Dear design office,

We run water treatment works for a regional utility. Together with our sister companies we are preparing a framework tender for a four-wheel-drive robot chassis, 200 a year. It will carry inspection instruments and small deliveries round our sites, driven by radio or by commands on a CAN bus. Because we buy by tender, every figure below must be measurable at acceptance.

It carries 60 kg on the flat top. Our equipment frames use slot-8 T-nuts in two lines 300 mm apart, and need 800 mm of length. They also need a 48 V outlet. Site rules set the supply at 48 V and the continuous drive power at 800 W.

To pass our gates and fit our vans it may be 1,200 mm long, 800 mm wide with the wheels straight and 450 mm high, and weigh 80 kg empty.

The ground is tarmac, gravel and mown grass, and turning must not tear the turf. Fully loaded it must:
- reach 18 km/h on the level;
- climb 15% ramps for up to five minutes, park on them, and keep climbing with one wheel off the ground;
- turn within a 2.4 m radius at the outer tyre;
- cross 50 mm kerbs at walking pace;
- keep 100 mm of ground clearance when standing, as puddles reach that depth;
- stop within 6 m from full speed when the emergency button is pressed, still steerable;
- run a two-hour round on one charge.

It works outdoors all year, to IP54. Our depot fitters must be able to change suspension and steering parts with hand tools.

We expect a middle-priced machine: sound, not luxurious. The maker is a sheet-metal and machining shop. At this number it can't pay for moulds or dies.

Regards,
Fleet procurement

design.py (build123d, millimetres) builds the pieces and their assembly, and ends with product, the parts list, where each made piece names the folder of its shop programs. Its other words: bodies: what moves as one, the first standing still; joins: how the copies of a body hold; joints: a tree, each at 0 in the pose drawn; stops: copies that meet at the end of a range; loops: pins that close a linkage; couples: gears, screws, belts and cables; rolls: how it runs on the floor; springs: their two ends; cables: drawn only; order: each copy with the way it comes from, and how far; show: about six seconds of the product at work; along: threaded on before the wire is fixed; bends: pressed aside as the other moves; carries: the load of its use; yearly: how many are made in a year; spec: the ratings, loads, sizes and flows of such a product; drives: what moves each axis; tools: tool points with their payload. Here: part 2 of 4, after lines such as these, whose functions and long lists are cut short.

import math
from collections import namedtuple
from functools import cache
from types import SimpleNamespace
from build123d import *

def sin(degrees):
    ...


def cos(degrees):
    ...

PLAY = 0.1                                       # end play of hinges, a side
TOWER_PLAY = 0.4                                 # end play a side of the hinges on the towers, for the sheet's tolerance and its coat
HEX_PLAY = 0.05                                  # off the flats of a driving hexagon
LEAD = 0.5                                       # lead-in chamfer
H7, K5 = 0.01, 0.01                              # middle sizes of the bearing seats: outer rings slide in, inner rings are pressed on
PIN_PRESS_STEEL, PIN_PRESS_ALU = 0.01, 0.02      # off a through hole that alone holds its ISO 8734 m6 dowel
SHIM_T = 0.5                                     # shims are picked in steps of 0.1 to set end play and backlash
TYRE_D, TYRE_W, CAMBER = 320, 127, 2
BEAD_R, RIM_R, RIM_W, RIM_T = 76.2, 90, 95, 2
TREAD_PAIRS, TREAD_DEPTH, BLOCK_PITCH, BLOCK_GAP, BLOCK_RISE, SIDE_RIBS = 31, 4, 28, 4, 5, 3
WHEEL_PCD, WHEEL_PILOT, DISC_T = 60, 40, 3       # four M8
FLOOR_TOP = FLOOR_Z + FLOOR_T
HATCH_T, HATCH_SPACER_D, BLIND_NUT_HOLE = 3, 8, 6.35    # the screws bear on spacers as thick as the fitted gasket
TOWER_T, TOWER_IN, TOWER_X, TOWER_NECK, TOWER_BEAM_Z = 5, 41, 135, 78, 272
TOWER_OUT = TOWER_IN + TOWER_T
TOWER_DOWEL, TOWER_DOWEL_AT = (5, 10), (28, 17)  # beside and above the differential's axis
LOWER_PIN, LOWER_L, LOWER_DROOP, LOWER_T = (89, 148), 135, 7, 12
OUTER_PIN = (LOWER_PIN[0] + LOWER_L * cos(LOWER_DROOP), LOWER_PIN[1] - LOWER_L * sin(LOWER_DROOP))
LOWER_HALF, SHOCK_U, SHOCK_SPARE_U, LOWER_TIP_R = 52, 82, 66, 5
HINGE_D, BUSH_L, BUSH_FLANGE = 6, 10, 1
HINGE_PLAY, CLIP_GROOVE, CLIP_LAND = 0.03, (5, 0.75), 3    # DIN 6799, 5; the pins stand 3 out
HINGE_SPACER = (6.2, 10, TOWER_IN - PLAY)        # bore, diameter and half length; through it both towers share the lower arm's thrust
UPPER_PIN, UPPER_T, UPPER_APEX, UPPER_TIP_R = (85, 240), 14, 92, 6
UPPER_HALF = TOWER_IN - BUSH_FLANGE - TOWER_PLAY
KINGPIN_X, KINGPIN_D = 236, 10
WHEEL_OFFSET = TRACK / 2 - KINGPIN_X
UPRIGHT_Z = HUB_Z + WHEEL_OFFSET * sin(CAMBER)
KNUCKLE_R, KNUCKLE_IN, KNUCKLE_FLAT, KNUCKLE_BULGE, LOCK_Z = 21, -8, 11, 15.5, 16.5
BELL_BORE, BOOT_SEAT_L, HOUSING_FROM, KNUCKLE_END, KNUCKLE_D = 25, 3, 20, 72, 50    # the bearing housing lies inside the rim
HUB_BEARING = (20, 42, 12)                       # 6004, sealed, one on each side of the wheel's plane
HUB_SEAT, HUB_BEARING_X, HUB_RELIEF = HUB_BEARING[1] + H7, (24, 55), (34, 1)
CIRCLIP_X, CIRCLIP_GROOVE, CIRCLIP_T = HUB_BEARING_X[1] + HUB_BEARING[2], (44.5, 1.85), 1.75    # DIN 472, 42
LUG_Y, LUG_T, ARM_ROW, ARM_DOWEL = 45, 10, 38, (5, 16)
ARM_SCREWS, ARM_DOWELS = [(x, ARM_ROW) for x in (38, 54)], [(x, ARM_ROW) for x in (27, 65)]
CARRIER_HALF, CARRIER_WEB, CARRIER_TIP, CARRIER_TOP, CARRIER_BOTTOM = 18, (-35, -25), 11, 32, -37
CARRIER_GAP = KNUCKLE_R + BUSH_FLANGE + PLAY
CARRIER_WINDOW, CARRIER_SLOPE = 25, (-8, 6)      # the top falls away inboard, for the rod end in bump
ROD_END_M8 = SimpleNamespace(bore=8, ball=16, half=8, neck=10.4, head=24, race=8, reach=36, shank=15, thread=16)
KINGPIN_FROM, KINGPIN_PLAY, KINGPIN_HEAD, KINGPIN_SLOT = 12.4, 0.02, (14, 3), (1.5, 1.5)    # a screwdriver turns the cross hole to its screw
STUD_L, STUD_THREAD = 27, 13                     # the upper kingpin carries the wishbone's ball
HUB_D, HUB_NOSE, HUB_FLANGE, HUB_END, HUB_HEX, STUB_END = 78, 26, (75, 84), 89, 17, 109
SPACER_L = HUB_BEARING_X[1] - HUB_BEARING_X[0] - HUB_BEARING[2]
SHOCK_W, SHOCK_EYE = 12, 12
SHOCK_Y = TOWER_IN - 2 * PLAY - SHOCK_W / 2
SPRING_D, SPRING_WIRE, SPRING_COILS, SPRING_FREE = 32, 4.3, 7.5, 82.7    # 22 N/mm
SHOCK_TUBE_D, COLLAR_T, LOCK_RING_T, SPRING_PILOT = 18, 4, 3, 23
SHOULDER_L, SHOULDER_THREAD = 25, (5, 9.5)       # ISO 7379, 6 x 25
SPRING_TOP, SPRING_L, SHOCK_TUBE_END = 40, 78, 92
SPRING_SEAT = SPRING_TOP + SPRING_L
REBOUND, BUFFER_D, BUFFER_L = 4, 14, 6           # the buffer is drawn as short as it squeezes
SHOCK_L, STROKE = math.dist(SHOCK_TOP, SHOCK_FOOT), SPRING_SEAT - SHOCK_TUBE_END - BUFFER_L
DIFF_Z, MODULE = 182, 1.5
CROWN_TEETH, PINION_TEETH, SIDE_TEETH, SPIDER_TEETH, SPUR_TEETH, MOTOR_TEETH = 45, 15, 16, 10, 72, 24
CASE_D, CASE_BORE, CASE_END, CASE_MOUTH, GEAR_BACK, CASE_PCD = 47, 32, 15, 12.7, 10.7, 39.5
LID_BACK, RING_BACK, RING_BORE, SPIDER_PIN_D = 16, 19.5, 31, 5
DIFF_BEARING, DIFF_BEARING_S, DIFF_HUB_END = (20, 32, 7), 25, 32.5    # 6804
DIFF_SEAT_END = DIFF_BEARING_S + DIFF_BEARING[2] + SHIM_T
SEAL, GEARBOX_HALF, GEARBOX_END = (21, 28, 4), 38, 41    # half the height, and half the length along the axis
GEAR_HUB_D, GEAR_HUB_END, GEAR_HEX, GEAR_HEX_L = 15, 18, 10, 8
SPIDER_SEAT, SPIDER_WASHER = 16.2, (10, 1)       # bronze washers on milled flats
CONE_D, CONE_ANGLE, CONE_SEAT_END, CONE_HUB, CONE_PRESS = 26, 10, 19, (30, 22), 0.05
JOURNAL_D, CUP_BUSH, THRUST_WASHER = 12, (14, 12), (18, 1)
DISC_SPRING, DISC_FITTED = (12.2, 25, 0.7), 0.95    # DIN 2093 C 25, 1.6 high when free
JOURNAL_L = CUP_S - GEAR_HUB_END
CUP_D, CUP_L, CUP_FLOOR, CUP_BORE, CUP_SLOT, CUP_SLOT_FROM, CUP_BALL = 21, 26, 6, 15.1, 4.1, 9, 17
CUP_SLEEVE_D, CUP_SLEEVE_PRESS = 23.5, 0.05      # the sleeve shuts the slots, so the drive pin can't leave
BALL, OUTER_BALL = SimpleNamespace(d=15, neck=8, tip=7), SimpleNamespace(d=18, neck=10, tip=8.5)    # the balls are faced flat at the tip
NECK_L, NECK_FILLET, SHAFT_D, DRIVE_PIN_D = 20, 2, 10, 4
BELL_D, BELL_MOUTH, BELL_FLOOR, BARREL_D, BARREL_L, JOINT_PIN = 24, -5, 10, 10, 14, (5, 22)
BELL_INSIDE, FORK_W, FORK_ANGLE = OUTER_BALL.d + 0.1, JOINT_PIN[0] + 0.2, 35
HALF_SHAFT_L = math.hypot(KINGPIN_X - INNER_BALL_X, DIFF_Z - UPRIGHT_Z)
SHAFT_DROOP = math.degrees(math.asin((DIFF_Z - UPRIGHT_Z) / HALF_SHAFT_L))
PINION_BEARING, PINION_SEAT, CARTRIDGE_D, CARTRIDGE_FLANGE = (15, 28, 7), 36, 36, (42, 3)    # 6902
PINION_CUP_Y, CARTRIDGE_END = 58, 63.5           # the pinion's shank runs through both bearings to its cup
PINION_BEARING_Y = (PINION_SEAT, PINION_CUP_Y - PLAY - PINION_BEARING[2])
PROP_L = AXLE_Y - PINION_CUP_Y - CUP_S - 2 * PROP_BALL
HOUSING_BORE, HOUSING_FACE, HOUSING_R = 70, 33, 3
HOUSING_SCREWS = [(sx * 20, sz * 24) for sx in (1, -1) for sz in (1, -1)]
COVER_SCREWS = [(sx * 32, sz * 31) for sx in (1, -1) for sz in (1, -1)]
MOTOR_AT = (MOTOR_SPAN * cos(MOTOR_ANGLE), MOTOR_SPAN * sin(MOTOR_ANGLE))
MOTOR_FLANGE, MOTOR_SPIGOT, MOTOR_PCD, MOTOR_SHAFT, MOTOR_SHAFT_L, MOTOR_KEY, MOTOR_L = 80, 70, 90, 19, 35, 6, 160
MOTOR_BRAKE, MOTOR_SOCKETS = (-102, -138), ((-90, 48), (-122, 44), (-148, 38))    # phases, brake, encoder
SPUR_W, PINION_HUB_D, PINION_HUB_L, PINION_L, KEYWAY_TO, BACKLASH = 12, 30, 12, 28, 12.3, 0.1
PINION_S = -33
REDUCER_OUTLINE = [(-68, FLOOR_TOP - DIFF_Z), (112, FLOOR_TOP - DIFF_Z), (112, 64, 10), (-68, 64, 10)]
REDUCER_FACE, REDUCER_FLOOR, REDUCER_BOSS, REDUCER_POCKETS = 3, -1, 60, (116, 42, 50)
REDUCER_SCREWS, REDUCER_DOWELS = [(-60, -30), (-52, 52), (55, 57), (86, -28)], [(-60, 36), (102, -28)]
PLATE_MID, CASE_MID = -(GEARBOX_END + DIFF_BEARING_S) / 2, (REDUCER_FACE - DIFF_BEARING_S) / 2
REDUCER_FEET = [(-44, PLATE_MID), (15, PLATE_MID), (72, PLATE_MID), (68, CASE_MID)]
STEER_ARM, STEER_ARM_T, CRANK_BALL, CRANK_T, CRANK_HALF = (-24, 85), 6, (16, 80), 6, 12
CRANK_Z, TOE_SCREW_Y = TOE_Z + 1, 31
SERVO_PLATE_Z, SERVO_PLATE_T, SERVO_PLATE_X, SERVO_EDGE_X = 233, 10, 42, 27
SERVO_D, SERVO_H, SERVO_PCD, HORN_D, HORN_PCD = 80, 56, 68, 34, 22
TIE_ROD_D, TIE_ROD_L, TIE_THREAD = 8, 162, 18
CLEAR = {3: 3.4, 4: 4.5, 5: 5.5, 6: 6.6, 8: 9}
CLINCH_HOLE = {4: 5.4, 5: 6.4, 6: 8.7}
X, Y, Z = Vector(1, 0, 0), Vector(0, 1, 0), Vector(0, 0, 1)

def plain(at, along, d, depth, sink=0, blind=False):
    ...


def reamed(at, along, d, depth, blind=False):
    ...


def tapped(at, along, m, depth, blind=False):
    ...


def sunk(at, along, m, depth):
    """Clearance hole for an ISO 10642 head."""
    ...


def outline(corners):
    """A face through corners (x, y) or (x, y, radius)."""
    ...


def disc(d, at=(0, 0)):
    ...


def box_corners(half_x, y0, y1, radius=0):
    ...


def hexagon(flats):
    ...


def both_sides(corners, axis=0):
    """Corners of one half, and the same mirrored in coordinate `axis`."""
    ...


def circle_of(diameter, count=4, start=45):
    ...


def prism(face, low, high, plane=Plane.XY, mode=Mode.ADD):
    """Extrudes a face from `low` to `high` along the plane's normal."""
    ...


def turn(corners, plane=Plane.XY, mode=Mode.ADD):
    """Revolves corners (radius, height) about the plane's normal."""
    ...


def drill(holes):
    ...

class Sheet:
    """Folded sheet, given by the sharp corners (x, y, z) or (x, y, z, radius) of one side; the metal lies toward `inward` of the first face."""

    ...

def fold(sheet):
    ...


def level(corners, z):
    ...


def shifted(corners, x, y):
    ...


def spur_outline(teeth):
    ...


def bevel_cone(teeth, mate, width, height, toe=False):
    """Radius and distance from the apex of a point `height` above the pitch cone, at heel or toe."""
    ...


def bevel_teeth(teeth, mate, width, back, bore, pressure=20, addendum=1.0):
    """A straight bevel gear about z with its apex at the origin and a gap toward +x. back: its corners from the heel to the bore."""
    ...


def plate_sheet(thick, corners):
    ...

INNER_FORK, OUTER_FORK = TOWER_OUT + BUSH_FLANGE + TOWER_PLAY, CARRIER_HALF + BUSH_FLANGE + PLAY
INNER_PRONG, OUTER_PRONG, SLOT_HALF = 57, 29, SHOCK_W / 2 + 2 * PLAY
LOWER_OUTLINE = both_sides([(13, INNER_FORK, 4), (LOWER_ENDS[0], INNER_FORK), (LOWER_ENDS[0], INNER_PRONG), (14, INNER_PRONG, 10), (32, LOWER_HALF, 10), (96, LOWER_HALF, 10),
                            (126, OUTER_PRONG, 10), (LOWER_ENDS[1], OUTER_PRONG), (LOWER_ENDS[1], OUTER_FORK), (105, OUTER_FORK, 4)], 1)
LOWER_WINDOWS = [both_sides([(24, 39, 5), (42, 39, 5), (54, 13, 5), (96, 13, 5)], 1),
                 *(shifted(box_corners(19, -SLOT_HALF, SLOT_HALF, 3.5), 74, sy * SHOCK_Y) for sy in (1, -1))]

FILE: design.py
LOWER_HOLES = [*(reamed((u, sy * prong, 0), -Y * sy, HINGE_D + 2, prong - fork + 1) for u, prong, fork in ((0, INNER_PRONG, INNER_FORK), (LOWER_L, OUTER_PRONG, OUTER_FORK)) for sy in (1, -1)),
               *(reamed((u, sy * LOWER_HALF, 0), -Y * sy, 6, LOWER_HALF - SHOCK_Y - SLOT_HALF) for u in (SHOCK_U, SHOCK_SPARE_U) for sy in (1, -1)),
               *(tapped((u, sy * (SHOCK_Y - SLOT_HALF), 0), -Y * sy, SHOULDER_THREAD[0], SHOCK_Y - SLOT_HALF - 13)._replace(sink=0) for u in (SHOCK_U, SHOCK_SPARE_U) for sy in (1, -1))]


def make_lower_arm():
    with BuildPart() as arm:
        prism(outline(LOWER_OUTLINE), -LOWER_T / 2, LOWER_T / 2)
        tips = arm.edges().filter_by(Axis.Y).group_by(Axis.X)
        fillet(tips[0] + tips[-1], LOWER_TIP_R)
        for window in LOWER_WINDOWS:
            prism(outline(window), -LOWER_T / 2, LOWER_T / 2, mode=Mode.SUBTRACT)
        drill(LOWER_HOLES)
    return arm.part


UPPER_OUTLINE = both_sides([(-UPPER_T / 2, UPPER_HALF), (UPPER_T / 2, UPPER_HALF), (UPPER_T / 2, 26, 4), (UPPER_APEX, 8)], 1)
UPPER_WINDOW = both_sides([(14, 15, 3.5), (58, 5, 3.5)], 1)
UPPER_HOLES = [*(reamed((0, sy * UPPER_HALF, 0), -Y * sy, HINGE_D + 2, BUSH_L, blind=True) for sy in (1, -1)),
               *(plain((0, sy * UPPER_HALF, 0), -Y * sy, CLEAR[HINGE_D], UPPER_HALF + 1) for sy in (1, -1)), tapped((UPPER_APEX, 0, 0), -X, 8, 20, blind=True)]


def make_upper_arm():
    with BuildPart() as arm:
        prism(outline(UPPER_OUTLINE), -UPPER_T / 2, UPPER_T / 2)
        fillet(arm.edges().filter_by(Axis.Y).group_by(Axis.X)[0], UPPER_TIP_R)
        prism(outline(UPPER_WINDOW), -UPPER_T / 2, UPPER_T / 2, mode=Mode.SUBTRACT)
        drill(UPPER_HOLES)
    return arm.part


CARRIER_OUTLINE = [(CARRIER_TIP, CARRIER_TOP, 2), (CARRIER_SLOPE[0], CARRIER_TOP, 10), (CARRIER_WEB[0], CARRIER_TOP - CARRIER_SLOPE[1], 14), (CARRIER_WEB[0], CARRIER_BOTTOM, 14),
                   (CARRIER_TIP, CARRIER_BOTTOM, 2), (CARRIER_TIP, -CARRIER_GAP), (CARRIER_WEB[1], -CARRIER_GAP, 6.5), (CARRIER_WEB[1], CARRIER_GAP, 6.5), (CARRIER_TIP, CARRIER_GAP)]
CARRIER_PIN = tuple(Vector(OUTER_PIN[0] - KINGPIN_X, OUTER_PIN[1] - UPRIGHT_Z).rotate(Axis.Z, CAMBER))
CARRIER_HOLES = [reamed((CARRIER_PIN[0], -CARRIER_HALF, CARRIER_PIN[1]), Y, HINGE_D, 2 * CARRIER_HALF),
                 reamed((0, 0, CARRIER_TOP), -Z, KINGPIN_D + 2, CARRIER_TOP - CARRIER_BOTTOM),
                 plain((CARRIER_WEB[0], 0, 0), X, CARRIER_WINDOW, 14)]


def make_hub_carrier():
    with BuildPart() as carrier:
        prism(outline(CARRIER_OUTLINE), -CARRIER_HALF, CARRIER_HALF, Plane.XZ)
        chamfer(carrier.faces().filter_by(Axis.Y).edges(), LEAD)
        drill(CARRIER_HOLES)
    return carrier.part


KNUCKLE_MOUTH = KNUCKLE_IN - BOOT_SEAT_L
KNUCKLE_HOLES = [reamed((0, 0, KNUCKLE_R), -Z, KINGPIN_D, 2 * KNUCKLE_R)._replace(sink=KINGPIN_D + 0.4),
                 *(plain((0, -KNUCKLE_FLAT, sz * LOCK_Z), Y, CLEAR[4], 2 * KNUCKLE_FLAT) for sz in (1, -1)),
                 *(tapped((*p, LUG_T / 2), -Z, 6, LUG_T) for p in ARM_SCREWS), *(reamed((*p, LUG_T / 2), -Z, ARM_DOWEL[0] - PIN_PRESS_ALU, LUG_T) for p in ARM_DOWELS)]


def knuckle_sections():
    """Across the wheel axis: the block on the kingpins, and the bearing barrel with its lug."""
    with BuildSketch() as block:
        Rectangle(2 * KNUCKLE_FLAT, 2 * KNUCKLE_R)
        Circle(KNUCKLE_BULGE)
        fillet([v for v in block.vertices() if 0 < abs(v.Y) < KNUCKLE_BULGE], 5.5)
    with BuildSketch() as barrel:
        Circle(KNUCKLE_D / 2)
        Rectangle(LUG_Y, LUG_T, align=(Align.MIN, Align.CENTER))
        fillet(barrel.vertices().group_by(Axis.X)[-2], 6.5)
    return block.face(), barrel.face()


def make_knuckle():
    block, barrel = knuckle_sections()
    shoulder, relief, groove_end = HUB_BEARING_X[0], HUB_BEARING_X[0] - HUB_RELIEF[1], CIRCLIP_X + CIRCLIP_GROOVE[1]
    bore = (step(BELL_BORE, KNUCKLE_MOUTH, relief, start=-2) + step(HUB_RELIEF[0], relief, shoulder) + step(HUB_SEAT, shoulder, CIRCLIP_X)
            + step(CIRCLIP_GROOVE[0], CIRCLIP_X, groove_end) + step(HUB_SEAT, groove_end, KNUCKLE_END, end=-LEAD))
    with BuildPart() as knuckle:
        prism(disc(2 * KNUCKLE_BULGE), KNUCKLE_MOUTH, KNUCKLE_IN, Plane.YZ)    # the boot's seat
        prism(block, KNUCKLE_IN, HOUSING_FROM, Plane.YZ)
        prism(barrel, HOUSING_FROM, KNUCKLE_END, Plane.YZ)
        turn([(0, KNUCKLE_MOUTH), *bore, (0, KNUCKLE_END)], Plane.YZ, Mode.SUBTRACT)
        drill(KNUCKLE_HOLES)
    return knuckle.part


ARM_HOLES = [reamed((*p, STEER_ARM_T / 2), -Z, ARM_DOWEL[0] + 0.03, STEER_ARM_T) for p in ARM_DOWELS]    # the dowels take the tie rod's moment


def steering_arm_sheet():
    (x, y), root, end = STEER_ARM, ARM_ROW - 8, KNUCKLE_END - 1
    corners = [(10, 21, 3), (HOUSING_FROM - 2, root, 3), (end, root, 2), (end, ARM_ROW + 8, 5), (HOUSING_FROM, ARM_ROW + 10, 15), (x + 4, y + 14, 8), (x - 14, y + 2, 8)]
    sheet = Sheet(STEER_ARM_T, STEER_ARM_T, level(corners, -STEER_ARM_T / 2), Z)
    sheet.holes(sheet.base, CLEAR[6], level([*ARM_SCREWS, STEER_ARM], -STEER_ARM_T / 2))
    return sheet


def make_steering_arm():
    with BuildPart() as arm:
        fold(steering_arm_sheet())
        drill(ARM_HOLES)
    return arm.part


def tee_sheet(tail):
    """Crank or toe plate: a tongue with the two tie rod holes in its head."""
    x, y = CRANK_BALL
    sheet = plate_sheet(CRANK_T, both_sides([*tail, (CRANK_HALF, y - 16, 6), (x + 9, y - 9, 8), (x + 9, y + 9, 8)]))
    sheet.holes(sheet.base, CLEAR[6], [(sx * x, y, 0) for sx in (1, -1)])
    return sheet


# Countersunk heads locate the crank, the toe plate and the servo, so a kerb can't shift the toe
CRANK_HOLES = [sunk((*p, 0), Z, 5, CRANK_T) for p in circle_of(HORN_PCD)]
TOE_HOLES = [sunk((0, sy * TOE_SCREW_Y, CRANK_T), -Z, 6, CRANK_T) for sy in (1, -1)]
SERVO_SCREWS = circle_of(SERVO_PCD, start=0)


def crank_sheet():
    return tee_sheet([(HORN_D / 2, -HORN_D / 2, 12), (HORN_D / 2, 14, 12), (CRANK_HALF, 26, 12)])


def toe_plate_sheet():
    return tee_sheet([(CRANK_HALF, -TOE_SCREW_Y - 9, 5)])


def make_steering_crank():
    with BuildPart() as crank:
        fold(crank_sheet())
        drill(CRANK_HOLES)
    return crank.part


def make_toe_plate():
    with BuildPart() as plate:
        fold(toe_plate_sheet())
        drill(TOE_HOLES)
    return plate.part


SERVO_PLATE_HOLES = [*(sunk((*p, 0), Z, 4, SERVO_PLATE_T) for p in SERVO_SCREWS),
                     *(tapped((sx * SERVO_EDGE_X, sy * TOWER_IN, SERVO_PLATE_T / 2), -Y * sy, 5, 11, blind=True) for sx in (1, -1) for sy in (1, -1))]


def servo_plate_sheet():
    sheet = plate_sheet(SERVO_PLATE_T, box_corners(SERVO_PLATE_X, -TOWER_IN, TOWER_IN, 2))
    sheet.holes(sheet.base, HORN_D + 2, [(0, 0, 0)])
    return sheet


def make_servo_plate():
    with BuildPart() as plate:
        fold(servo_plate_sheet())
        drill(SERVO_PLATE_HOLES)
    return plate.part


# Turned pieces lie along z. Their outsides and bores are lists of (radius, z) with z rising.
def step(d, low, high, start=0, end=0):
    """A diameter from `low` to `high`, with a chamfer at either end (negative in a bore)."""
    r = d / 2
    return [*([(r - start, low), (r, low + abs(start))] if start else [(r, low)]), *([(r, high - abs(end)), (r - end, high)] if end else [(r, high)])]


def turned(outside, bore=None):
    turn(outside + (bore or [(0, outside[0][1]), (0, outside[-1][1])])[::-1])


# Kingpins lie along z from the wheel axis. Each has a tapped cross hole: its lock screw can't let it out, and draws it against its seat.
KINGPIN_SHOULDER, LOWER_KINGPIN_HEAD = CARRIER_TOP + PLAY, PLAY - CARRIER_BOTTOM
KINGPIN = step(KINGPIN_D - KINGPIN_PLAY, KINGPIN_FROM, KINGPIN_SHOULDER, start=LEAD) + step(ROD_END_M8.bore, KINGPIN_SHOULDER, KINGPIN_SHOULDER + STUD_L, end=0.8)
LOWER_KINGPIN = step(KINGPIN_D - KINGPIN_PLAY, KINGPIN_FROM, LOWER_KINGPIN_HEAD, start=LEAD) + step(KINGPIN_HEAD[0], LOWER_KINGPIN_HEAD, LOWER_KINGPIN_HEAD + KINGPIN_HEAD[1], end=LEAD)
KINGPIN_HOLES = [tapped((0, -KINGPIN_D / 2, LOCK_Z), Y, 4, KINGPIN_D)._replace(sink=0)]
# Each shock hangs on a sleeve that its own bolt clamps to the tower, from between the towers
SLEEVE_FLANGE = 2
SLEEVE = step(16, -SLEEVE_FLANGE, 0, start=0.3) + step(SHOCK_EYE - PLAY, 0, 2 * SLOT_HALF, end=0.3)
SLEEVE_BORE = step(8.2, -SLEEVE_FLANGE, 2 * SLOT_HALF)
TIE_STEP = TIE_ROD_L / 2 - TIE_THREAD - 4
TIE_ROD = step(6, -TIE_ROD_L / 2, -TIE_STEP - 1, start=0.7) + step(TIE_ROD_D, -TIE_STEP, TIE_STEP) + step(6, TIE_STEP + 1, TIE_ROD_L / 2, end=0.7)
SPACER, SPACER_BORE = step(25, 0, SPACER_L, 0.3, 0.3), step(HUB_BEARING[0] + 0.1, 0, SPACER_L, end=-0.3)


def kingpin(profile):
    (width, depth), top = KINGPIN_SLOT, profile[-1][1]
    with BuildPart() as pin:
        turned(profile)
        prism(outline(box_corners(width / 2, -KINGPIN_D, KINGPIN_D)), top - depth, top, mode=Mode.SUBTRACT)
        drill(KINGPIN_HOLES)
    return pin.part


def make_kingpin():
    return kingpin(KINGPIN)


def make_lower_kingpin():
    return kingpin(LOWER_KINGPIN)


UPPER_GRIP = TOWER_OUT + TOWER_PLAY - PLAY


def hinge_pin_profile(grip):
    """A pin with a clip groove beyond each end of its grip."""
    d, (core, width), end = HINGE_D - HINGE_PLAY, CLIP_GROOVE, grip + CLIP_LAND
    half = [(d / 2, grip + PLAY), *step(core, grip + PLAY, grip + PLAY + width), *step(d, grip + PLAY + width, end, end=LEAD)]
    return [(r, -z) for r, z in half[::-1]] + half


def make_lower_hinge_pin():
    with BuildPart() as pin:
        turned(hinge_pin_profile(INNER_PRONG))
    return pin.part


def hinge_spacer_profiles():
    bore, d, end = HINGE_SPACER
    return step(d, -end, end, LEAD, LEAD), step(bore, -end, end)


def make_hinge_spacer():
    with BuildPart() as spacer:
        turned(*hinge_spacer_profiles())
    return spacer.part


def make_upper_hinge_pin():
    with BuildPart() as pin:
        turned(hinge_pin_profile(UPPER_GRIP))
    return pin.part


def make_carrier_pin():
    with BuildPart() as pin:
        turned(hinge_pin_profile(OUTER_PRONG))
    return pin.part


def make_shock_sleeve():
    with BuildPart() as sleeve:
        turned(SLEEVE, SLEEVE_BORE)
    return sleeve.part


def make_tie_rod():
    with BuildPart() as rod:
        turned(TIE_ROD)
    return rod.part


def make_bearing_spacer():
    with BuildPart() as spacer:
        turned(SPACER, SPACER_BORE)
    return spacer.part


def make_spring():
    with BuildPart() as spring:
        turned(step(SPRING_D, 0, SPRING_L), step(SPRING_D - 2 * SPRING_WIRE, 0, SPRING_L))
    return spring.part


# ------------------------------------------------------------------------------------------------ drive line
STUB_HEX = (CIRCLIP_X + 0.5, HUB_END - 1)
STUB = (step(BELL_D, BELL_MOUTH, HUB_BEARING_X[0], start=0.3) + step(HUB_BEARING[0] + K5, HUB_BEARING_X[0], STUB_HEX[0] - 1, end=0.3)
        + step(19.4, STUB_HEX[0] - 1, STUB_HEX[1])[1:] + step(12, STUB_HEX[1], STUB_END, end=1.2))
STUB_THREAD = (HUB_END + 2, STUB_END)
BELL = step(BELL_INSIDE, BELL_MOUTH, BELL_FLOOR, start=-1)
STUB_HOLES = [reamed((0, BELL_D / 2, 0), -Y, JOINT_PIN[0] - PIN_PRESS_STEEL, BELL_D)._replace(sink=0)]


def cut_hexagon(flats, low, high):
    prism(Face(disc(2 * flats).outer_wire(), [outline(hexagon(flats)).outer_wire()]), low, high, mode=Mode.SUBTRACT)


def make_stub_axle():
    with BuildPart() as stub:
        turned(STUB, BELL + [(0, BELL_FLOOR), (0, STUB_END)])
        cut_hexagon(HUB_HEX - HEX_PLAY, *STUB_HEX)
        drill(STUB_HOLES)
    return stub.part


HUB = step(HUB_NOSE, CIRCLIP_X, HUB_FLANGE[0]) + step(HUB_D, *HUB_FLANGE, LEAD, LEAD) + step(WHEEL_PILOT - 0.2, HUB_FLANGE[1], HUB_END, end=1)
HUB_BORE = step(HUB_BEARING[0], CIRCLIP_X, STUB_HEX[0] + 1) + step(HUB_HEX, STUB_HEX[0] + 1, HUB_END)
HUB_HOLES = [tapped((*p, HUB_FLANGE[1]), -Z, 8, HUB_FLANGE[1] - HUB_FLANGE[0]) for p in circle_of(WHEEL_PCD)]


def make_wheel_hub():
    with BuildPart() as hub:
        turned(HUB, HUB_BORE)
        prism(outline(hexagon(HUB_HEX)), CIRCLIP_X, HUB_END, mode=Mode.SUBTRACT)
        drill(HUB_HOLES)
    return hub.part


def neck_start(ball):
    return math.sqrt((ball.d / 2 + NECK_FILLET) ** 2 - (ball.neck / 2 + NECK_FILLET) ** 2)


def ball_shaft(length, diameter, first_ball):
    """A shaft with a ball at z = 0 and at z = length."""
    with BuildSketch(Plane.XZ) as section:
        with BuildLine():
            for ball, centre, s in ((first_ball, 0, 1), (BALL, length, -1)):
                r, neck, at = ball.d / 2, ball.neck / 2, lambda x, z: (x, centre + s * z)
                touch, tip = Vector(neck + NECK_FILLET, neck_start(ball)).normalized() * r, math.sqrt(r * r - ball.tip ** 2)
                shoulder = [at(neck, NECK_L), at(diameter / 2, NECK_L + diameter / 2 - neck)] * (diameter > ball.neck)
                Line(at(0, -ball.tip), at(tip, -ball.tip))
                ThreePointArc(at(tip, -ball.tip), at(r, 0), at(touch.X, touch.Y))
                RadiusArc(at(touch.X, touch.Y), at(neck, neck_start(ball)), s * NECK_FILLET)
                Polyline(at(neck, neck_start(ball)), *shoulder, (diameter / 2, length / 2))
            Line((0, -first_ball.tip), (0, length + BALL.tip))
        make_face()
    revolve(section.sketch, axis=Axis.Z)


FORK_ROOT = (JOINT_PIN[0] / 2 + PLAY) / cos(FORK_ANGLE)    # the fork's slot is a vee, so the pin can lean both ways
FORK_SLOT = [(0, FORK_ROOT), *both_sides([(OUTER_BALL.d, FORK_ROOT + OUTER_BALL.d * sin(FORK_ANGLE) / cos(FORK_ANGLE)), (OUTER_BALL.d, -OUTER_BALL.d)])]
HALF_SHAFT_HOLES = [reamed((0, ball.d / 2, z), -Y, d, ball.d)._replace(sink=0) for ball, z, d in ((OUTER_BALL, 0, BARREL_D), (BALL, HALF_SHAFT_L, DRIVE_PIN_D + 0.03))]
PROP_HOLES = [reamed((BALL.d / 2, 0, z), -X, DRIVE_PIN_D - PIN_PRESS_STEEL, BALL.d)._replace(sink=0) for z in (0, PROP_L)]


def make_half_shaft():
    with BuildPart() as shaft:
        ball_shaft(HALF_SHAFT_L, SHAFT_D, OUTER_BALL)
        prism(outline(FORK_SLOT), -FORK_W / 2, FORK_W / 2, Plane.XZ, Mode.SUBTRACT)
        drill(HALF_SHAFT_HOLES)
    return shaft.part


def make_prop_shaft():
    with BuildPart() as shaft:
        ball_shaft(PROP_L, BALL.d, BALL)
        drill(PROP_HOLES)
    return shaft.part


BARREL = step(BARREL_D - 0.05, -BARREL_L / 2, BARREL_L / 2, LEAD, LEAD)
BARREL_HOLES = [reamed((BARREL_D / 2, 0, 0), -X, JOINT_PIN[0] + 0.03, BARREL_D)._replace(sink=0)]


def make_joint_barrel():
    with BuildPart() as barrel:
        turned(BARREL)
        drill(BARREL_HOLES)
    return barrel.part


# A cup's hexagon takes the torque; its screw only keeps the gear on
CUP_HEX, PINION_CUP_HEX = ((0.2 - journal - GEAR_HEX_L, -journal) for journal in (JOURNAL_L, 0))

CUP_BELL, CUP_INSIDE = step(18.5, 0, 0.6) + step(CUP_D, 0.6, CUP_L, LEAD, LEAD), step(CUP_BORE, CUP_FLOOR, CUP_L, end=-LEAD)
CUP = step(11.6, *CUP_HEX, start=0.8) + step(JOURNAL_D, -JOURNAL_L, 0, start=0.2)[1:] + CUP_BELL
PINION_CUP = step(11.6, *PINION_CUP_HEX, start=0.8) + CUP_BELL
CUP_HOLE, PINION_CUP_HOLE = tapped((0, 0, CUP_HEX[0]), Z, 4, 13, blind=True), tapped((0, 0, PINION_CUP_HEX[0]), Z, 4, CUP_FLOOR - PINION_CUP_HEX[0])
CUP_SLEEVE, CUP_SLEEVE_BORE = step(CUP_SLEEVE_D, CUP_FLOOR, CUP_L, 0.3, 0.3), step(CUP_D - CUP_SLEEVE_PRESS, CUP_FLOOR, CUP_L, start=-0.3)


def cup(profile, flats, hole):
    with BuildPart() as part:
        turned(profile, [(0, flats[0]), (0, CUP_FLOOR)] + CUP_INSIDE)
        cut_hexagon(GEAR_HEX - HEX_PLAY, *flats)
        prism(outline(box_corners(CUP_SLOT / 2, CUP_SLOT_FROM, CUP_L + 1)), -CUP_D, CUP_D, Plane.YZ, Mode.SUBTRACT)
        drill([hole])
    return part.part


def make_drive_cup():
    return cup(CUP, CUP_HEX, CUP_HOLE)


def make_pinion_cup():
    return cup(PINION_CUP, PINION_CUP_HEX, PINION_CUP_HOLE)


def make_cup_sleeve():
    with BuildPart() as sleeve:
        turned(CUP_SLEEVE, CUP_SLEEVE_BORE)
    return sleeve.part


def cone_at(s):
    """A point on the friction cone, and on its seat."""
    return CONE_D / 2 - (s - GEAR_BACK) * sin(CONE_ANGLE) / cos(CONE_ANGLE), s


CONE, CONE_BORE = [cone_at(GEAR_BACK - PLAY), cone_at(GEAR_HUB_END)], step(GEAR_HUB_D - CONE_PRESS, GEAR_BACK - PLAY, GEAR_HUB_END, start=-0.3)


def make_friction_cone():
    with BuildPart() as cone:
        turned(CONE, CONE_BORE)
    return cone.part


def diff_hub(start):
    """Boss round the cone's seat, shoulder and bearing seat of case and lid."""
    boss, end = CONE_HUB
    return step(boss, start, end, end=1) + step(23, end, DIFF_BEARING_S) + step(DIFF_BEARING[0] + K5, DIFF_BEARING_S, DIFF_HUB_END, end=LEAD)


DIFF_JOURNAL = [cone_at(GEAR_BACK), cone_at(CONE_SEAT_END), *step(CUP_BUSH[0], CONE_SEAT_END, DIFF_HUB_END, end=-0.3)]
SPIDER_ROOM, SPIDER_ROOM_END = box_corners(SPIDER_SEAT, -8.5, 8.5, 3.5), SPIDER_WASHER[0] / 2 + 1
CASE = step(CASE_D - 0.05, -CASE_MOUTH, CASE_END, 0.3, 1) + diff_hub(CASE_END)
CASE_INSIDE = step(CASE_BORE, -CASE_MOUTH, GEAR_BACK, start=-LEAD) + DIFF_JOURNAL
CASE_HOLES = [reamed((CASE_D / 2, 0, 0), -X, SPIDER_PIN_D, CASE_D)._replace(sink=0), *(tapped((*p, -CASE_MOUTH), Z, 4, 11, blind=True) for p in circle_of(CASE_PCD)),
              tapped((CASE_PCD / 2, 0, -CASE_MOUTH), Z, 4, CASE_MOUTH - 1.5)]    # for the spider pin's set screw, which the lid shuts in
LID = step(CASE_BORE - 0.05, GEAR_BACK, CASE_MOUTH, start=0.3) + step(CASE_D - 0.05, CASE_MOUTH, LID_BACK, end=0.3) + diff_hub(LID_BACK)
LID_HOLES = [plain((*p, LID_BACK), -Z, 4.2, LID_BACK - CASE_MOUTH) for p in circle_of(CASE_PCD)]


def make_differential_case():
    with BuildPart() as case:
        turned(CASE, CASE_INSIDE)
        prism(outline(SPIDER_ROOM), -CASE_MOUTH, SPIDER_ROOM_END, mode=Mode.SUBTRACT)
        drill(CASE_HOLES)
    return case.part


def make_differential_lid():
    with BuildPart() as lid:
        turned(LID, DIFF_JOURNAL)
        drill(LID_HOLES)
    return lid.part


RING_HOLES = [plain((*p, RING_BACK), -Z, 4.2, RING_BACK - LID_BACK) for p in circle_of(CASE_PCD)]
SPUR_FACE = (RING_BACK - SPUR_W, RING_BACK)
SPUR_INSIDE = step(CASE_D, SPUR_FACE[0], LID_BACK, start=-LEAD) + step(RING_BORE, LID_BACK, RING_BACK)
SPUR_WINDOWS = [plain((*p, RING_BACK), -Z, 16, SPUR_W) for p in circle_of(74, 8, 0)]


def make_spur_wheel():
    with BuildPart() as wheel:
        prism(spur_outline(SPUR_TEETH), *SPUR_FACE)
        turn([(0, SPUR_FACE[0]), *SPUR_INSIDE, (0, RING_BACK)], mode=Mode.SUBTRACT)
        drill(RING_HOLES + SPUR_WINDOWS)
    return wheel.part


PINION_BORE = step(MOTOR_SHAFT, 0, PINION_L, -LEAD, -LEAD)
PINION_HOLES = [tapped((0, PINION_HUB_D / 2, PINION_HUB_L / 2), -Y, 5, 6.5)._replace(sink=0)]


def make_motor_pinion():
    with BuildPart() as pinion:
        turned(step(PINION_HUB_D, 0, PINION_HUB_L, start=LEAD))
        prism(spur_outline(MOTOR_TEETH), PINION_HUB_L, PINION_L)
        turn([(0, 0), *PINION_BORE, (0, PINION_L)], mode=Mode.SUBTRACT)
        prism(outline([(0, -MOTOR_KEY / 2), (KEYWAY_TO, -MOTOR_KEY / 2), (KEYWAY_TO, MOTOR_KEY / 2), (0, MOTOR_KEY / 2)]), 0, PINION_L, mode=Mode.SUBTRACT)
        drill(PINION_HOLES)
    return pinion.part


CARTRIDGE_STEP = TOWER_IN - CARTRIDGE_FLANGE[1]
CARTRIDGE = step(CARTRIDGE_D - 0.1, PINION_SEAT, CARTRIDGE_STEP, start=LEAD) + step(CARTRIDGE_FLANGE[0] - 0.04, CARTRIDGE_STEP, TOWER_IN, start=0.3) + step(CARTRIDGE_D, TOWER_IN, CARTRIDGE_END, end=1)
CARTRIDGE_SEAT, DIFF_SEAT = PINION_BEARING[1] + H7, DIFF_BEARING[1] + H7
CARTRIDGE_RIB = (PINION_SEAT + PINION_BEARING[2], PINION_BEARING_Y[1])
CARTRIDGE_BORE = step(CARTRIDGE_SEAT, PINION_SEAT, CARTRIDGE_RIB[0], start=-LEAD) + step(25, *CARTRIDGE_RIB) + step(CARTRIDGE_SEAT, CARTRIDGE_RIB[1], CARTRIDGE_END, end=-LEAD)


def make_pinion_cartridge():
    with BuildPart() as cartridge:
        turned(CARTRIDGE, CARTRIDGE_BORE)
    return cartridge.part


def bearing_seat(side):
    """Cuts the seats of a differential's bearing and lip seal into the wall on that side."""
    seat = step(DIFF_SEAT, DIFF_BEARING_S, DIFF_SEAT_END, start=-LEAD) + step(SEAL[1], DIFF_SEAT_END, GEARBOX_END, end=-LEAD)
    turn([(r, side * z) for r, z in [(0, DIFF_BEARING_S), *seat, (0, GEARBOX_END)]], mode=Mode.SUBTRACT)


# Housing and cover: z along the differential, x toward the pinion, y up
HOUSING_OUTLINE = box_corners(TOWER_IN, -GEARBOX_HALF, GEARBOX_HALF, HOUSING_R)
COVER_OUTLINE = box_corners(TOWER_IN - 1, -GEARBOX_HALF, GEARBOX_HALF, HOUSING_R)
HOUSING_FACE_HOLES = [tapped((*p, -HOUSING_FACE), Z, 4, 9, blind=True) for p in COVER_SCREWS]
HOUSING_SIDE_HOLES = {sx: [*(tapped((sx * TOWER_IN, y, z), -X * sx, 5, 9.5, blind=True) for z, y in HOUSING_SCREWS),
                           *(reamed((sx * TOWER_IN, y, z), -X * sx, TOWER_DOWEL[0], TOWER_DOWEL[1] - TOWER_T, blind=True) for z, y in both_sides([TOWER_DOWEL_AT]))] for sx in (1, -1)}
HOUSING_TOP_HOLES = [tapped((sx * TOE_SCREW_Y, GEARBOX_HALF, 0), -Y, 6, 12, blind=True) for sx in (1, -1)]
HOUSING_HOLES = HOUSING_FACE_HOLES + HOUSING_SIDE_HOLES[1] + HOUSING_SIDE_HOLES[-1] + HOUSING_TOP_HOLES
COVER_HOLES = [plain((*p, -HOUSING_FACE), -Z, CLEAR[4], GEARBOX_END - HOUSING_FACE) for p in COVER_SCREWS]
COVER_SPIGOT = HOUSING_BORE - 0.04


def make_axle_housing():
    with BuildPart() as housing:
        prism(outline(HOUSING_OUTLINE), -HOUSING_FACE, GEARBOX_END)
        turn([(0, -HOUSING_FACE), *step(HOUSING_BORE, -HOUSING_FACE, DIFF_BEARING_S, start=-LEAD), (0, DIFF_BEARING_S)], mode=Mode.SUBTRACT)
        bearing_seat(1)
        turn([(0, 0), *step(CARTRIDGE_D, 0, CARTRIDGE_STEP), *step(CARTRIDGE_FLANGE[0], CARTRIDGE_STEP, TOWER_IN, end=-LEAD), (0, TOWER_IN)], Plane.YZ, Mode.SUBTRACT)
        drill(HOUSING_HOLES)
    return housing.part


def make_housing_cover():
    with BuildPart() as cover:
        prism(outline(COVER_OUTLINE), -GEARBOX_END, -HOUSING_FACE)
        turned(step(COVER_SPIGOT, -HOUSING_FACE, -DIFF_BEARING_S, end=LEAD))
        bearing_seat(-1)
        drill(COVER_HOLES)
    return cover.part


FOOT_Y = FLOOR_TOP - DIFF_Z
PLATE_T = GEARBOX_END - DIFF_BEARING_S
MOTOR_SCREWS = shifted(circle_of(MOTOR_PCD), *MOTOR_AT)
PLATE_HOLES = [*(tapped((*p, -DIFF_BEARING_S), -Z, 5, PLATE_T) for p in REDUCER_SCREWS), *(tapped((*p, -DIFF_BEARING_S), -Z, 6, PLATE_T) for p in MOTOR_SCREWS),
               *(reamed((*p, -DIFF_BEARING_S), -Z, 5, PLATE_T) for p in REDUCER_DOWELS)]
PLATE_FEET, CASE_FEET = ([tapped((x, FOOT_Y, s), Y, 5, 13, blind=True) for x, s in REDUCER_FEET if s == mid] for mid in (PLATE_MID, CASE_MID))
REDUCER_HOLES = [*(plain((*p, -DIFF_BEARING_S), Z, CLEAR[5], REDUCER_FACE + DIFF_BEARING_S) for p in REDUCER_SCREWS),
                 *(reamed((*p, -DIFF_BEARING_S), Z, 5.03, 12, blind=True) for p in REDUCER_DOWELS)]


def make_motor_plate():
    with BuildPart() as plate:
        prism(outline(REDUCER_OUTLINE), -GEARBOX_END, -DIFF_BEARING_S)
        bearing_seat(-1)
        turn([(0, -GEARBOX_END), *step(MOTOR_SPIGOT, -GEARBOX_END, -DIFF_BEARING_S, start=-LEAD), (0, -DIFF_BEARING_S)], Plane((*MOTOR_AT, 0)), Mode.SUBTRACT)
        drill(PLATE_HOLES + PLATE_FEET)
    return plate.part


def make_reducer_case():
    wheel, pinion, diff = REDUCER_POCKETS
    with BuildPart() as case:
        prism(outline(REDUCER_OUTLINE), -DIFF_BEARING_S, REDUCER_FACE)
        prism(disc(REDUCER_BOSS), REDUCER_FACE, GEARBOX_END)
        for room in (disc(wheel), disc(pinion, MOTOR_AT)):
            prism(room, -DIFF_BEARING_S, REDUCER_FLOOR, mode=Mode.SUBTRACT)
        prism(disc(diff), REDUCER_FLOOR, DIFF_BEARING_S, mode=Mode.SUBTRACT)
        bearing_seat(1)
        drill(REDUCER_HOLES + CASE_FEET)
    return case.part


# ------------------------------------------------------------------------------------------------ bought parts
def solid_of(*profiles):
    """A bought part of round sections, each a list of (radius, z)."""
    with BuildPart() as part:
        for profile in profiles:
            turn(profile)
    return part.part


def ring(inside, outside, low, high):
    return [(inside / 2, low), (outside / 2, low), (outside / 2, high), (inside / 2, high)]


KEY = {3: 2.5, 4: 3, 5: 4, 6: 5, 8: 6}


@cache
def screw(kind, m, length):
    """ISO 4762 "cap", ISO 7380 "button", ISO 10642 "sunk", ISO 4017 "hex" or ISO 4026 "set"."""
    r = m / 2
    with BuildPart() as part:
        if kind == "cap":
            top = m
            turned(step(m, -length, 0) + step({3: 5.5, 4: 7, 5: 8.5, 6: 10, 8: 13}[m], 0, top, end=0.1 * m))
        elif kind == "button":
            top, head = 0.55 * m, {3: 5.7, 4: 7.6, 5: 9.5, 6: 10.5}[m] / 2
            turned(step(m, -length, 0) + [(head, 0), (head, 0.15 * top), (0.75 * head, 0.7 * top), (0.42 * m, top)])
        elif kind == "hex":
            turned(step(m, -length, 0))
            prism(outline(hexagon(13)), 0, 5.3)
        else:
            top = 0
            turned([(r, -length), (r, -0.62 * m), (1.12 * m, 0)] if kind == "sunk" else step(m, -length, 0, start=0.6))
        if kind != "hex":
            prism(outline(hexagon(KEY[m] if kind == "cap" else 0.55 * m)), top - 0.35 * m, top, mode=Mode.SUBTRACT)
    return part.part


@cache
def nut(m, height, collar=0):
    flats = {6: 10, 8: 13, 12: 18}[m]
    with BuildPart() as part:
        prism(outline(hexagon(flats)), 0, height)
        if collar:
            prism(disc(0.9 * flats), height, collar)
        drill([plain((0, 0, 0), Z, m, max(height, collar))])
    return part.part


@cache
def dowel(d, length):
    with BuildPart() as part:
        turned(step(d, 0, length, d / 10, d / 10))
    return part.part


@cache
def clinch_nut(m):
    outside, height = {4: (7.9, 2), 5: (8.7, 2), 6: (11, 4)}[m]
    return solid_of(ring(m, outside, 0, height), ring(m, CLINCH_HOLE[m], -0.9, 0))


@cache
def bearing_ring(size, outer):
    bore, outside, width = size
    split, row = bore + 0.32 * (outside - bore), 0.3 * width    # the balls stand as a ridge on the inner ring
    race = lambda gap: step(split + gap, 0, row - gap / 2) + step(split + gap + 2, row - gap / 2, width - row + gap / 2) + step(split + gap, width - row + gap / 2, width)
    return solid_of(step(outside, 0, width, 0.3, 0.3) + race(0.08)[::-1] if outer else race(0) + step(bore, 0, width, -0.3, -0.3)[::-1])


@cache
def bush(bore):
    """Flanged plain bush, flange above z = 0."""
    return solid_of(ring(bore + 0.04, bore + 2, BUSH_FLANGE - BUSH_L, 0), ring(bore + 0.04, 1.5 * bore + 3, 0, BUSH_FLANGE))


@cache
def lip_seal():
    bore, outside, width = SEAL
    return solid_of(ring(bore, outside, width - 1, width), ring(outside - 2, outside, 0, width - 1))


def blind_nut():
    return solid_of(ring(4, BLIND_NUT_HOLE, -1, 0), ring(4, 8, 0, 2.7), ring(4, 5.4, 2.7, 8), ring(0, 5.4, 8, 10.2))


def make_gland():
    with BuildPart() as gland:
        turned(step(12, -8, 5.5) + step(16.7, 5.5, 17) + [(6, 22)], step(6.5, -8, 22))
        prism(Face(outline(hexagon(15)).outer_wire(), [disc(11).outer_wire()]), 0, 3.5)
    return gland.part


def make_hinge_clip():
    with BuildPart() as clip:
        prism(Face(disc(11).outer_wire(), [disc(CLIP_GROOVE[0]).outer_wire()]), 0, 0.7)
        prism(outline(shifted(box_corners(3, -2.05, 2.05), 3, 0)), 0, 0.7, mode=Mode.SUBTRACT)
    return clip.part


def make_shoulder_screw():
    """Its shoulder seats on z = 0."""
    (m, length), top = SHOULDER_THREAD, SHOULDER_L + 4.5
    with BuildPart() as part:
        turned(step(m, -length, 0) + step(6 - HINGE_PLAY, 0, SHOULDER_L) + step(10, SHOULDER_L, top, end=LEAD))
        prism(outline(hexagon(3)), top - 2.4, top, mode=Mode.SUBTRACT)
    return part.part


def grommet(bore, hole, sheet):
    return solid_of(ring(bore, hole, 0, sheet), ring(bore, hole + 3, -2, 0), ring(bore, hole + 3, sheet, sheet + 2))


def make_tyre():
    r, half, bead, floor = TYRE_D / 2, TYRE_W / 2, RIM_W / 2, TYRE_D / 2 - TREAD_DEPTH
    shoulder, root = (r - 8, 41), (r - 11.5, 39.5)
    with BuildSketch(Plane.XZ) as carcass:
        with BuildLine() as side:
            Polyline((BEAD_R + 10, bead - 7), (BEAD_R, bead - 9), (BEAD_R, bead), (RIM_R - 2, bead), (RIM_R, bead + 5))
            ThreePointArc((RIM_R, bead + 5), (101, half - 3.5), (116, half - 1))
            Polyline((116, half - 1), (117.5, half), (119, half - 1))    # kerb rib
            ThreePointArc((119, half - 1), (135, half - 7), root)
            ThreePointArc((BEAD_R + 10, bead - 7), (112, half - 6.5), (143, 39))
            mirror(side.line, Plane.XZ)
            ThreePointArc(root, (floor, 0), (root[0], -root[1]))
            ThreePointArc((143, 39), (floor - 5, 0), (143, -39))
        make_face()
    with BuildSketch(Plane.XZ) as tread:
        with BuildLine():
            ThreePointArc(shoulder, (r, 0), (shoulder[0], -shoulder[1]))
            ThreePointArc((146.5, 38.5), (floor - 2, 0), (146.5, -38.5))
            for s in (1, -1):
                ThreePointArc((shoulder[0], s * shoulder[1]), (r - 14, s * 51), (135, s * (half - 3.5)))
                Line((135, s * (half - 3.5)), (132, s * (half - 8)))
                ThreePointArc((132, s * (half - 8)), (141, s * 47.5), (146.5, s * 38.5))
        make_face()
    row = math.pi * TYRE_D / TREAD_PAIRS / 2
    band = Solid.revolve(tread.sketch.face(), 30, Axis.Z).rotate(Axis.Z, -15)
    blocks = []
    for k, centres in enumerate(([-1.5, -0.5, 0.5, 1.5], [-2, -1, 0, 1, 2])):
        for centre in centres:    # chevron blocks, alternate rows pointing opposite ways
            w, reach, point = centre * BLOCK_PITCH, (BLOCK_PITCH - BLOCK_GAP) / 2, BLOCK_RISE / 2 * (1 - 2 * k)
            wave = [(-0.75 * point, w - reach), (point, w), (-0.75 * point, w + reach)]
            if abs(centre) >= 1.5:    # shoulder blocks run on down the side wall
                wave = sorted([p for p in wave if abs(p[1]) < half - 5] + [(-0.75 * point if k == 0 else point, math.copysign(half + 2, w))], key=lambda p: p[1])
            face = outline(shifted(wave, (row - BLOCK_GAP) / 2, 0) + shifted(wave[::-1], (BLOCK_GAP - row) / 2, 0))
            blocks.append((band & Solid.extrude(Plane.YZ.offset(120) * face, X * 45)).solid().rotate(Axis.Z, k * 180 / TREAD_PAIRS))
    pitch = 360 / TREAD_PAIRS    # one pitch is modelled, and its skin patterned round
    rib = [(121, half - 4), (121, half - 0.7), (126, half - 1.7), (131, half - 3.9), (131, half - 6.5)]    # fine ribs between kerb rib and shoulder
    ribs = [Solid.revolve(Plane.XZ * outline([(x, s * w) for x, w in rib]), 1.2, Axis.Z).rotate(Axis.Z, pitch * (k + 0.35) / SIDE_RIBS) for k in range(SIDE_RIBS) for s in (1, -1)]
    wedge = Solid.revolve(Plane.XZ * outline(shifted(box_corners(60, -80, 80), 120, 0)), pitch, Axis.Z)
    sector = Solid.revolve(carcass.sketch.face(), 4 * pitch, Axis.Z).rotate(Axis.Z, -1.5 * pitch).fuse(*ribs, *blocks, *(block.rotate(Axis.Z, pitch) for block in blocks[:4])) & wedge
    ends = [Y, Y.rotate(Axis.Z, pitch)]
    skin = [f for f in sector.faces() if not any(all(abs(Vector(v).dot(n)) < 1e-4 for v in f.vertices()) for n in ends)]
    return Part([Solid(Shell([Rot(0, 0, k * pitch) * f for k in range(TREAD_PAIRS) for f in skin]))])


DISC_Z = HUB_FLANGE[1] - WHEEL_OFFSET


def make_rim():
    bead, well = RIM_W / 2, 64
    outside = [(well, 16, 4), (BEAD_R, 28, 3), (BEAD_R, bead), (RIM_R - 2, bead), (RIM_R - 0.5, bead + 5), (RIM_R - 2.5, bead + 5.5), (RIM_R - 3.5, bead + RIM_T),
               (BEAD_R - RIM_T, bead + RIM_T, 3), (BEAD_R - RIM_T, 29, 3), (well - RIM_T, 17, 4)]
    with BuildPart() as rim:
        turn(outside + [(c[0], -c[1], *c[2:]) for c in outside[::-1]])
        turn([(WHEEL_PILOT / 2, DISC_Z), (44, DISC_Z), (57, 12), (well - 1, 12), (well - 1, 12 + DISC_T), (58.6, 12 + DISC_T), (45.6, DISC_Z + DISC_T), (WHEEL_PILOT / 2, DISC_Z + DISC_T)])
        drill(plain((*p, DISC_Z), Z, CLEAR[8], DISC_T) for p in circle_of(WHEEL_PCD))
        turn([(0, -1), (5, -1), (4, 12), (3, 12), (3, 24), (0, 24)], Plane((well + 5, 0, 22.3), z_dir=(-1, 0, 1)))    # valve
    return rim.part


def make_shock_body():
    guide, r = SHOCK_TUBE_END - 6, SHOCK_TUBE_D / 2
    with BuildPart() as body:
        prism(disc(20), -SHOCK_W / 2, SHOCK_W / 2, Plane.XZ)
        turn([(0, -7), (5.5, -7), (5.5, -15), (r, -15), (r, -SHOCK_TUBE_END), (3.05, -SHOCK_TUBE_END), (3.05, -guide), (7, -guide), (7, -30), (0, -30)])
        prism(outline([(*p, 1) for p in hexagon(21)]), -29, -16)
        prism(disc(SHOCK_EYE), -SHOCK_W, SHOCK_W, Plane.XZ, Mode.SUBTRACT)
    return body.part


SHOCK_THREAD = (-SPRING_SEAT - 6, -SPRING_SEAT - 18)


def make_shock_collar():
    return solid_of(step(SPRING_PILOT, -3, 0) + step(SPRING_D, 0, COLLAR_T, end=1) + step(SHOCK_TUBE_D, -3, COLLAR_T)[::-1])


def make_shock_lock_ring():
    return solid_of(step(SPRING_D - 2, 0, LOCK_RING_T, LEAD, LEAD) + step(SHOCK_TUBE_D, 0, LOCK_RING_T)[::-1])


def make_shock_rod():
    piston = SHOCK_TUBE_END - 6 - REBOUND    # meets the guide in droop
    return solid_of(ring(0, 6, SHOCK_THREAD[1], -piston), ring(0, 13.9, -piston, 5 - piston))


def make_shock_foot():
    with BuildPart() as foot:
        turn([(0, SHOCK_THREAD[1] - 2), (3, SHOCK_THREAD[1] - 2), (3, -SPRING_SEAT), (9, -SPRING_SEAT), (9, 3 - SPRING_SEAT), (SPRING_PILOT / 2, 3 - SPRING_SEAT), (SPRING_PILOT / 2, -SPRING_SEAT), (16, -SPRING_SEAT),
              (16, -SPRING_SEAT - 2), (8, -SPRING_SEAT - 6), (5.8, -SPRING_SEAT - 8), (5.8, 4 - SHOCK_L), (0, 4 - SHOCK_L)])
        prism(disc(13, (0, -SHOCK_L)), -SHOCK_W / 2, SHOCK_W / 2, Plane.XZ)
        prism(disc(6.1, (0, -SHOCK_L)), -SHOCK_W, SHOCK_W, Plane.XZ, Mode.SUBTRACT)
    return foot.part


def make_rod_end(size):
    """Female rod end; its shank points to -x."""
    with BuildPart() as end:
        prism(disc(size.head), -size.race / 2, size.race / 2)
        turn([(0, -size.reach), (size.shank / 2, -size.reach), (size.shank / 2, -size.reach / 2), (size.race / 2 - 0.2, 1 - size.head / 2), (0, 1 - size.head / 2)], Plane.YZ)
        Sphere(size.ball / 2 + 0.03, mode=Mode.SUBTRACT)
        prism(disc(size.bore), -size.reach, size.thread - size.reach, Plane.YZ, Mode.SUBTRACT)
    return end.part


def make_rod_end_ball(size):
    with BuildPart() as ball:
        Sphere(size.ball / 2)
        prism(disc(size.neck), -size.half, size.half)
        prism(disc(size.bore), -size.half, size.half, mode=Mode.SUBTRACT)
    return ball.part


def make_circlip():
    with BuildPart() as clip:
        prism(disc(CIRCLIP_GROOVE[0]), 0, CIRCLIP_T)
        prism(disc(38, (0.8, 0)), 0, CIRCLIP_T, mode=Mode.SUBTRACT)
        prism(outline([(0, 0), (28, -7), (28, 7)]), 0, CIRCLIP_T, mode=Mode.SUBTRACT)
    return clip.part


def cup_boot(d):
    """Over a cup or its sleeve, from the ball's centre. Its collar is stretched over it."""
    # The bellows run on down to the shaft's neck and hold the grease; drawn open
    r, mouth, collar = d / 2 + 0.3, CUP_L - CUP_BALL, d / 2 - 0.6
    return solid_of([(r, -7), (collar, -8), (collar, -11), (r + 1.5, -11), (r + 1.5, mouth + 2), (r, mouth + 4), (r + 1, mouth + 6), (r - 0.8, mouth + 8),
                     (r - 2, mouth + 8), (r - 0.5, mouth + 6), (r - 1.5, mouth + 4), (r, mouth + 1.5)])


def make_outer_boot():
    """Shuts the knuckle, which is packed with grease: its collar is stretched over the knuckle's seat, and its lip runs on the half shaft."""
    collar, lip, rise = KNUCKLE_BULGE - 0.8, SHAFT_D / 2 + 0.02, sin(SHAFT_DROOP - CAMBER) / cos(SHAFT_DROOP - CAMBER)
    outside = [(17, KNUCKLE_IN - 0.2), (17, KNUCKLE_MOUTH - 1.5), (12.5, -14), (16, -16), (9.5, -18), (13, -20), (7.5, -21.5), (7.5, -23.5)]
    inside = [(collar, KNUCKLE_IN - 0.2), (collar, KNUCKLE_MOUTH), (10, -14), (13.5, -16), (7, -18), (10.5, -20), (lip, -21.5), (lip, -23.5)]
    with BuildPart() as boot:
        for folds, mode in ((outside, Mode.ADD), (inside, Mode.SUBTRACT)):
            loft([Plane.YZ.offset(x) * disc(2 * r, (0, -x * rise * (x < -15))) for r, x in folds], ruled=True, mode=mode)
    return boot.part


def make_disc_spring():
    """Drawn a tenth higher than it sits."""
    (bore, outside, thick), height = DISC_SPRING, DISC_FITTED + PLAY
    return solid_of([(bore / 2, height - thick), (outside / 2, 0), (outside / 2, thick), (bore / 2, height)])


def gear_socket(front, hub_end):
    """Hexagon for the drive cup, and the countersunk hole for its screw."""
    prism(outline(hexagon(GEAR_HEX)), hub_end - GEAR_HEX_L, hub_end, mode=Mode.SUBTRACT)
    drill([sunk((0, 0, front), Z, 4, hub_end - front)])


AXLE_FACE, DIFF_FACE, STUB_TOOTH = 9, 5, 0.8     # face widths and addendum of the bevel gears
PINION_FRONT = bevel_cone(PINION_TEETH, CROWN_TEETH, AXLE_FACE, -1.25 * MODULE - 0.2, True)[1]
SIDE_FRONT = bevel_cone(SIDE_TEETH, SPIDER_TEETH, DIFF_FACE, -(STUB_TOOTH + 0.25) * MODULE - 0.2, True)[1]


def make_crown_wheel():
    with BuildPart() as crown:
        bevel_teeth(CROWN_TEETH, PINION_TEETH, AXLE_FACE, [(32, RING_BACK), (RING_BORE / 2, RING_BACK), (RING_BORE / 2, LID_BACK), (CASE_D / 2, LID_BACK)], CASE_D)
        drill(RING_HOLES)
    return crown.part


def make_bevel_pinion():
    with BuildPart() as pinion:
        bevel_teeth(PINION_TEETH, CROWN_TEETH, AXLE_FACE, [(9, PINION_SEAT - SHIM_T), *step(PINION_BEARING[0] + K5, PINION_SEAT - SHIM_T, PINION_CUP_Y, end=0.3), (0, PINION_CUP_Y)], 0)
        gear_socket(PINION_FRONT, PINION_CUP_Y)
    return pinion.part


def make_side_gear():
    with BuildPart() as gear:
        bevel_teeth(SIDE_TEETH, SPIDER_TEETH, DIFF_FACE, [(10.5, GEAR_BACK - PLAY), *step(GEAR_HUB_D, GEAR_BACK - PLAY, GEAR_HUB_END), (0, GEAR_HUB_END)], 0, 25, STUB_TOOTH)
        gear_socket(SIDE_FRONT, GEAR_HUB_END)
    return gear.part


def make_spider_gear():
    back = SPIDER_SEAT - SPIDER_WASHER[1] - PLAY
    with BuildPart() as gear:
        bevel_teeth(SPIDER_TEETH, SIDE_TEETH, DIFF_FACE, [(SPIDER_WASHER[0] / 2, back), (SPIDER_PIN_D / 2 + 0.02, back)], SPIDER_PIN_D + 0.04, 25, STUB_TOOTH)
    return gear.part


MOTOR_FLANGE_T = 8


def make_motor_stator():
    """80 mm servo motor with brake and encoder on its tail; the flange face is z = 0."""
    half, (brake, tail) = MOTOR_FLANGE / 2, MOTOR_BRAKE
    with BuildPart() as motor:
        prism(outline(box_corners(half, -half, half, 6)), -MOTOR_FLANGE_T, 0)
        prism(disc(MOTOR_SPIGOT - 0.03), 0, 3)
        prism(outline(both_sides(both_sides([(14, -half), (half, -14)], 1))), brake, -MOTOR_FLANGE_T)
        turn([(0, brake), (36, brake), (36, tail), (30, tail - 1), (30, 2 - MOTOR_L), (28, -MOTOR_L), (0, -MOTOR_L)])
        for z, height in MOTOR_SOCKETS:
            prism(outline(box_corners(9, 25, height, 2)), z - 9, z + 9)
        turn([(0, 3), (10, 3), (10, -18), (22, -18), (22, -92), (7.6, -92), (7.6, -106), (28.5, -106), (28.5, -114), (7.6, -114), (7.6, -152), (0, -152)], mode=Mode.SUBTRACT)
        drill(plain((*p, 0), -Z, CLEAR[6], MOTOR_FLANGE_T) for p in circle_of(MOTOR_PCD))
    return motor.part


def make_motor_rotor():
    """Shaft with its key, magnet drum and brake disc."""
    with BuildPart() as rotor:
        turned(step(15, -151, -113.8) + step(56, -113.8, -106.2) + step(15, -106.2, -91.8) + step(43, -91.8, -18.2) + step(19.9, -18.2, GEARBOX_END + PINION_S) + step(MOTOR_SHAFT, GEARBOX_END + PINION_S, MOTOR_SHAFT_L, end=LEAD))
        prism(outline([(6, -MOTOR_KEY / 2), (12, -MOTOR_KEY / 2), (12, MOTOR_KEY / 2), (6, MOTOR_KEY / 2)]), 10, MOTOR_SHAFT_L - 3)
    return rotor.part


SERVO_HOLES = [tapped((*p, 0), Z, 4, 8)._replace(sink=0) for p in SERVO_SCREWS]
HORN_Z = CRANK_Z + CRANK_T - SERVO_PLATE_Z - SERVO_PLATE_T
HORN_HOLES = [tapped((*p, HORN_Z), Z, 5, 12)._replace(sink=0) for p in circle_of(HORN_PCD)]


def make_servo_case():
    with BuildPart() as case:
        turn([(HORN_D / 2 + 0.1, 0), (SERVO_D / 2, 0), (SERVO_D / 2, 24), (SERVO_D / 2 - 1, 25), (SERVO_D / 2 - 1, SERVO_H - 2), (SERVO_D / 2 - 3, SERVO_H), (0, SERVO_H), (0, 12.1), (20.1, 12.1), (20.1, 5.9), (HORN_D / 2 + 0.1, 5.9)])
        prism(outline(box_corners(8, SERVO_D / 2 - 5, SERVO_D / 2 + 5, 1)), 24, 36)    # socket
        drill(SERVO_HOLES)
    return case.part


def make_servo_horn():
    with BuildPart() as horn:
        turned(step(HORN_D, HORN_Z, 6, start=LEAD) + step(40, 6, 12))
        drill(HORN_HOLES)
    return horn.part
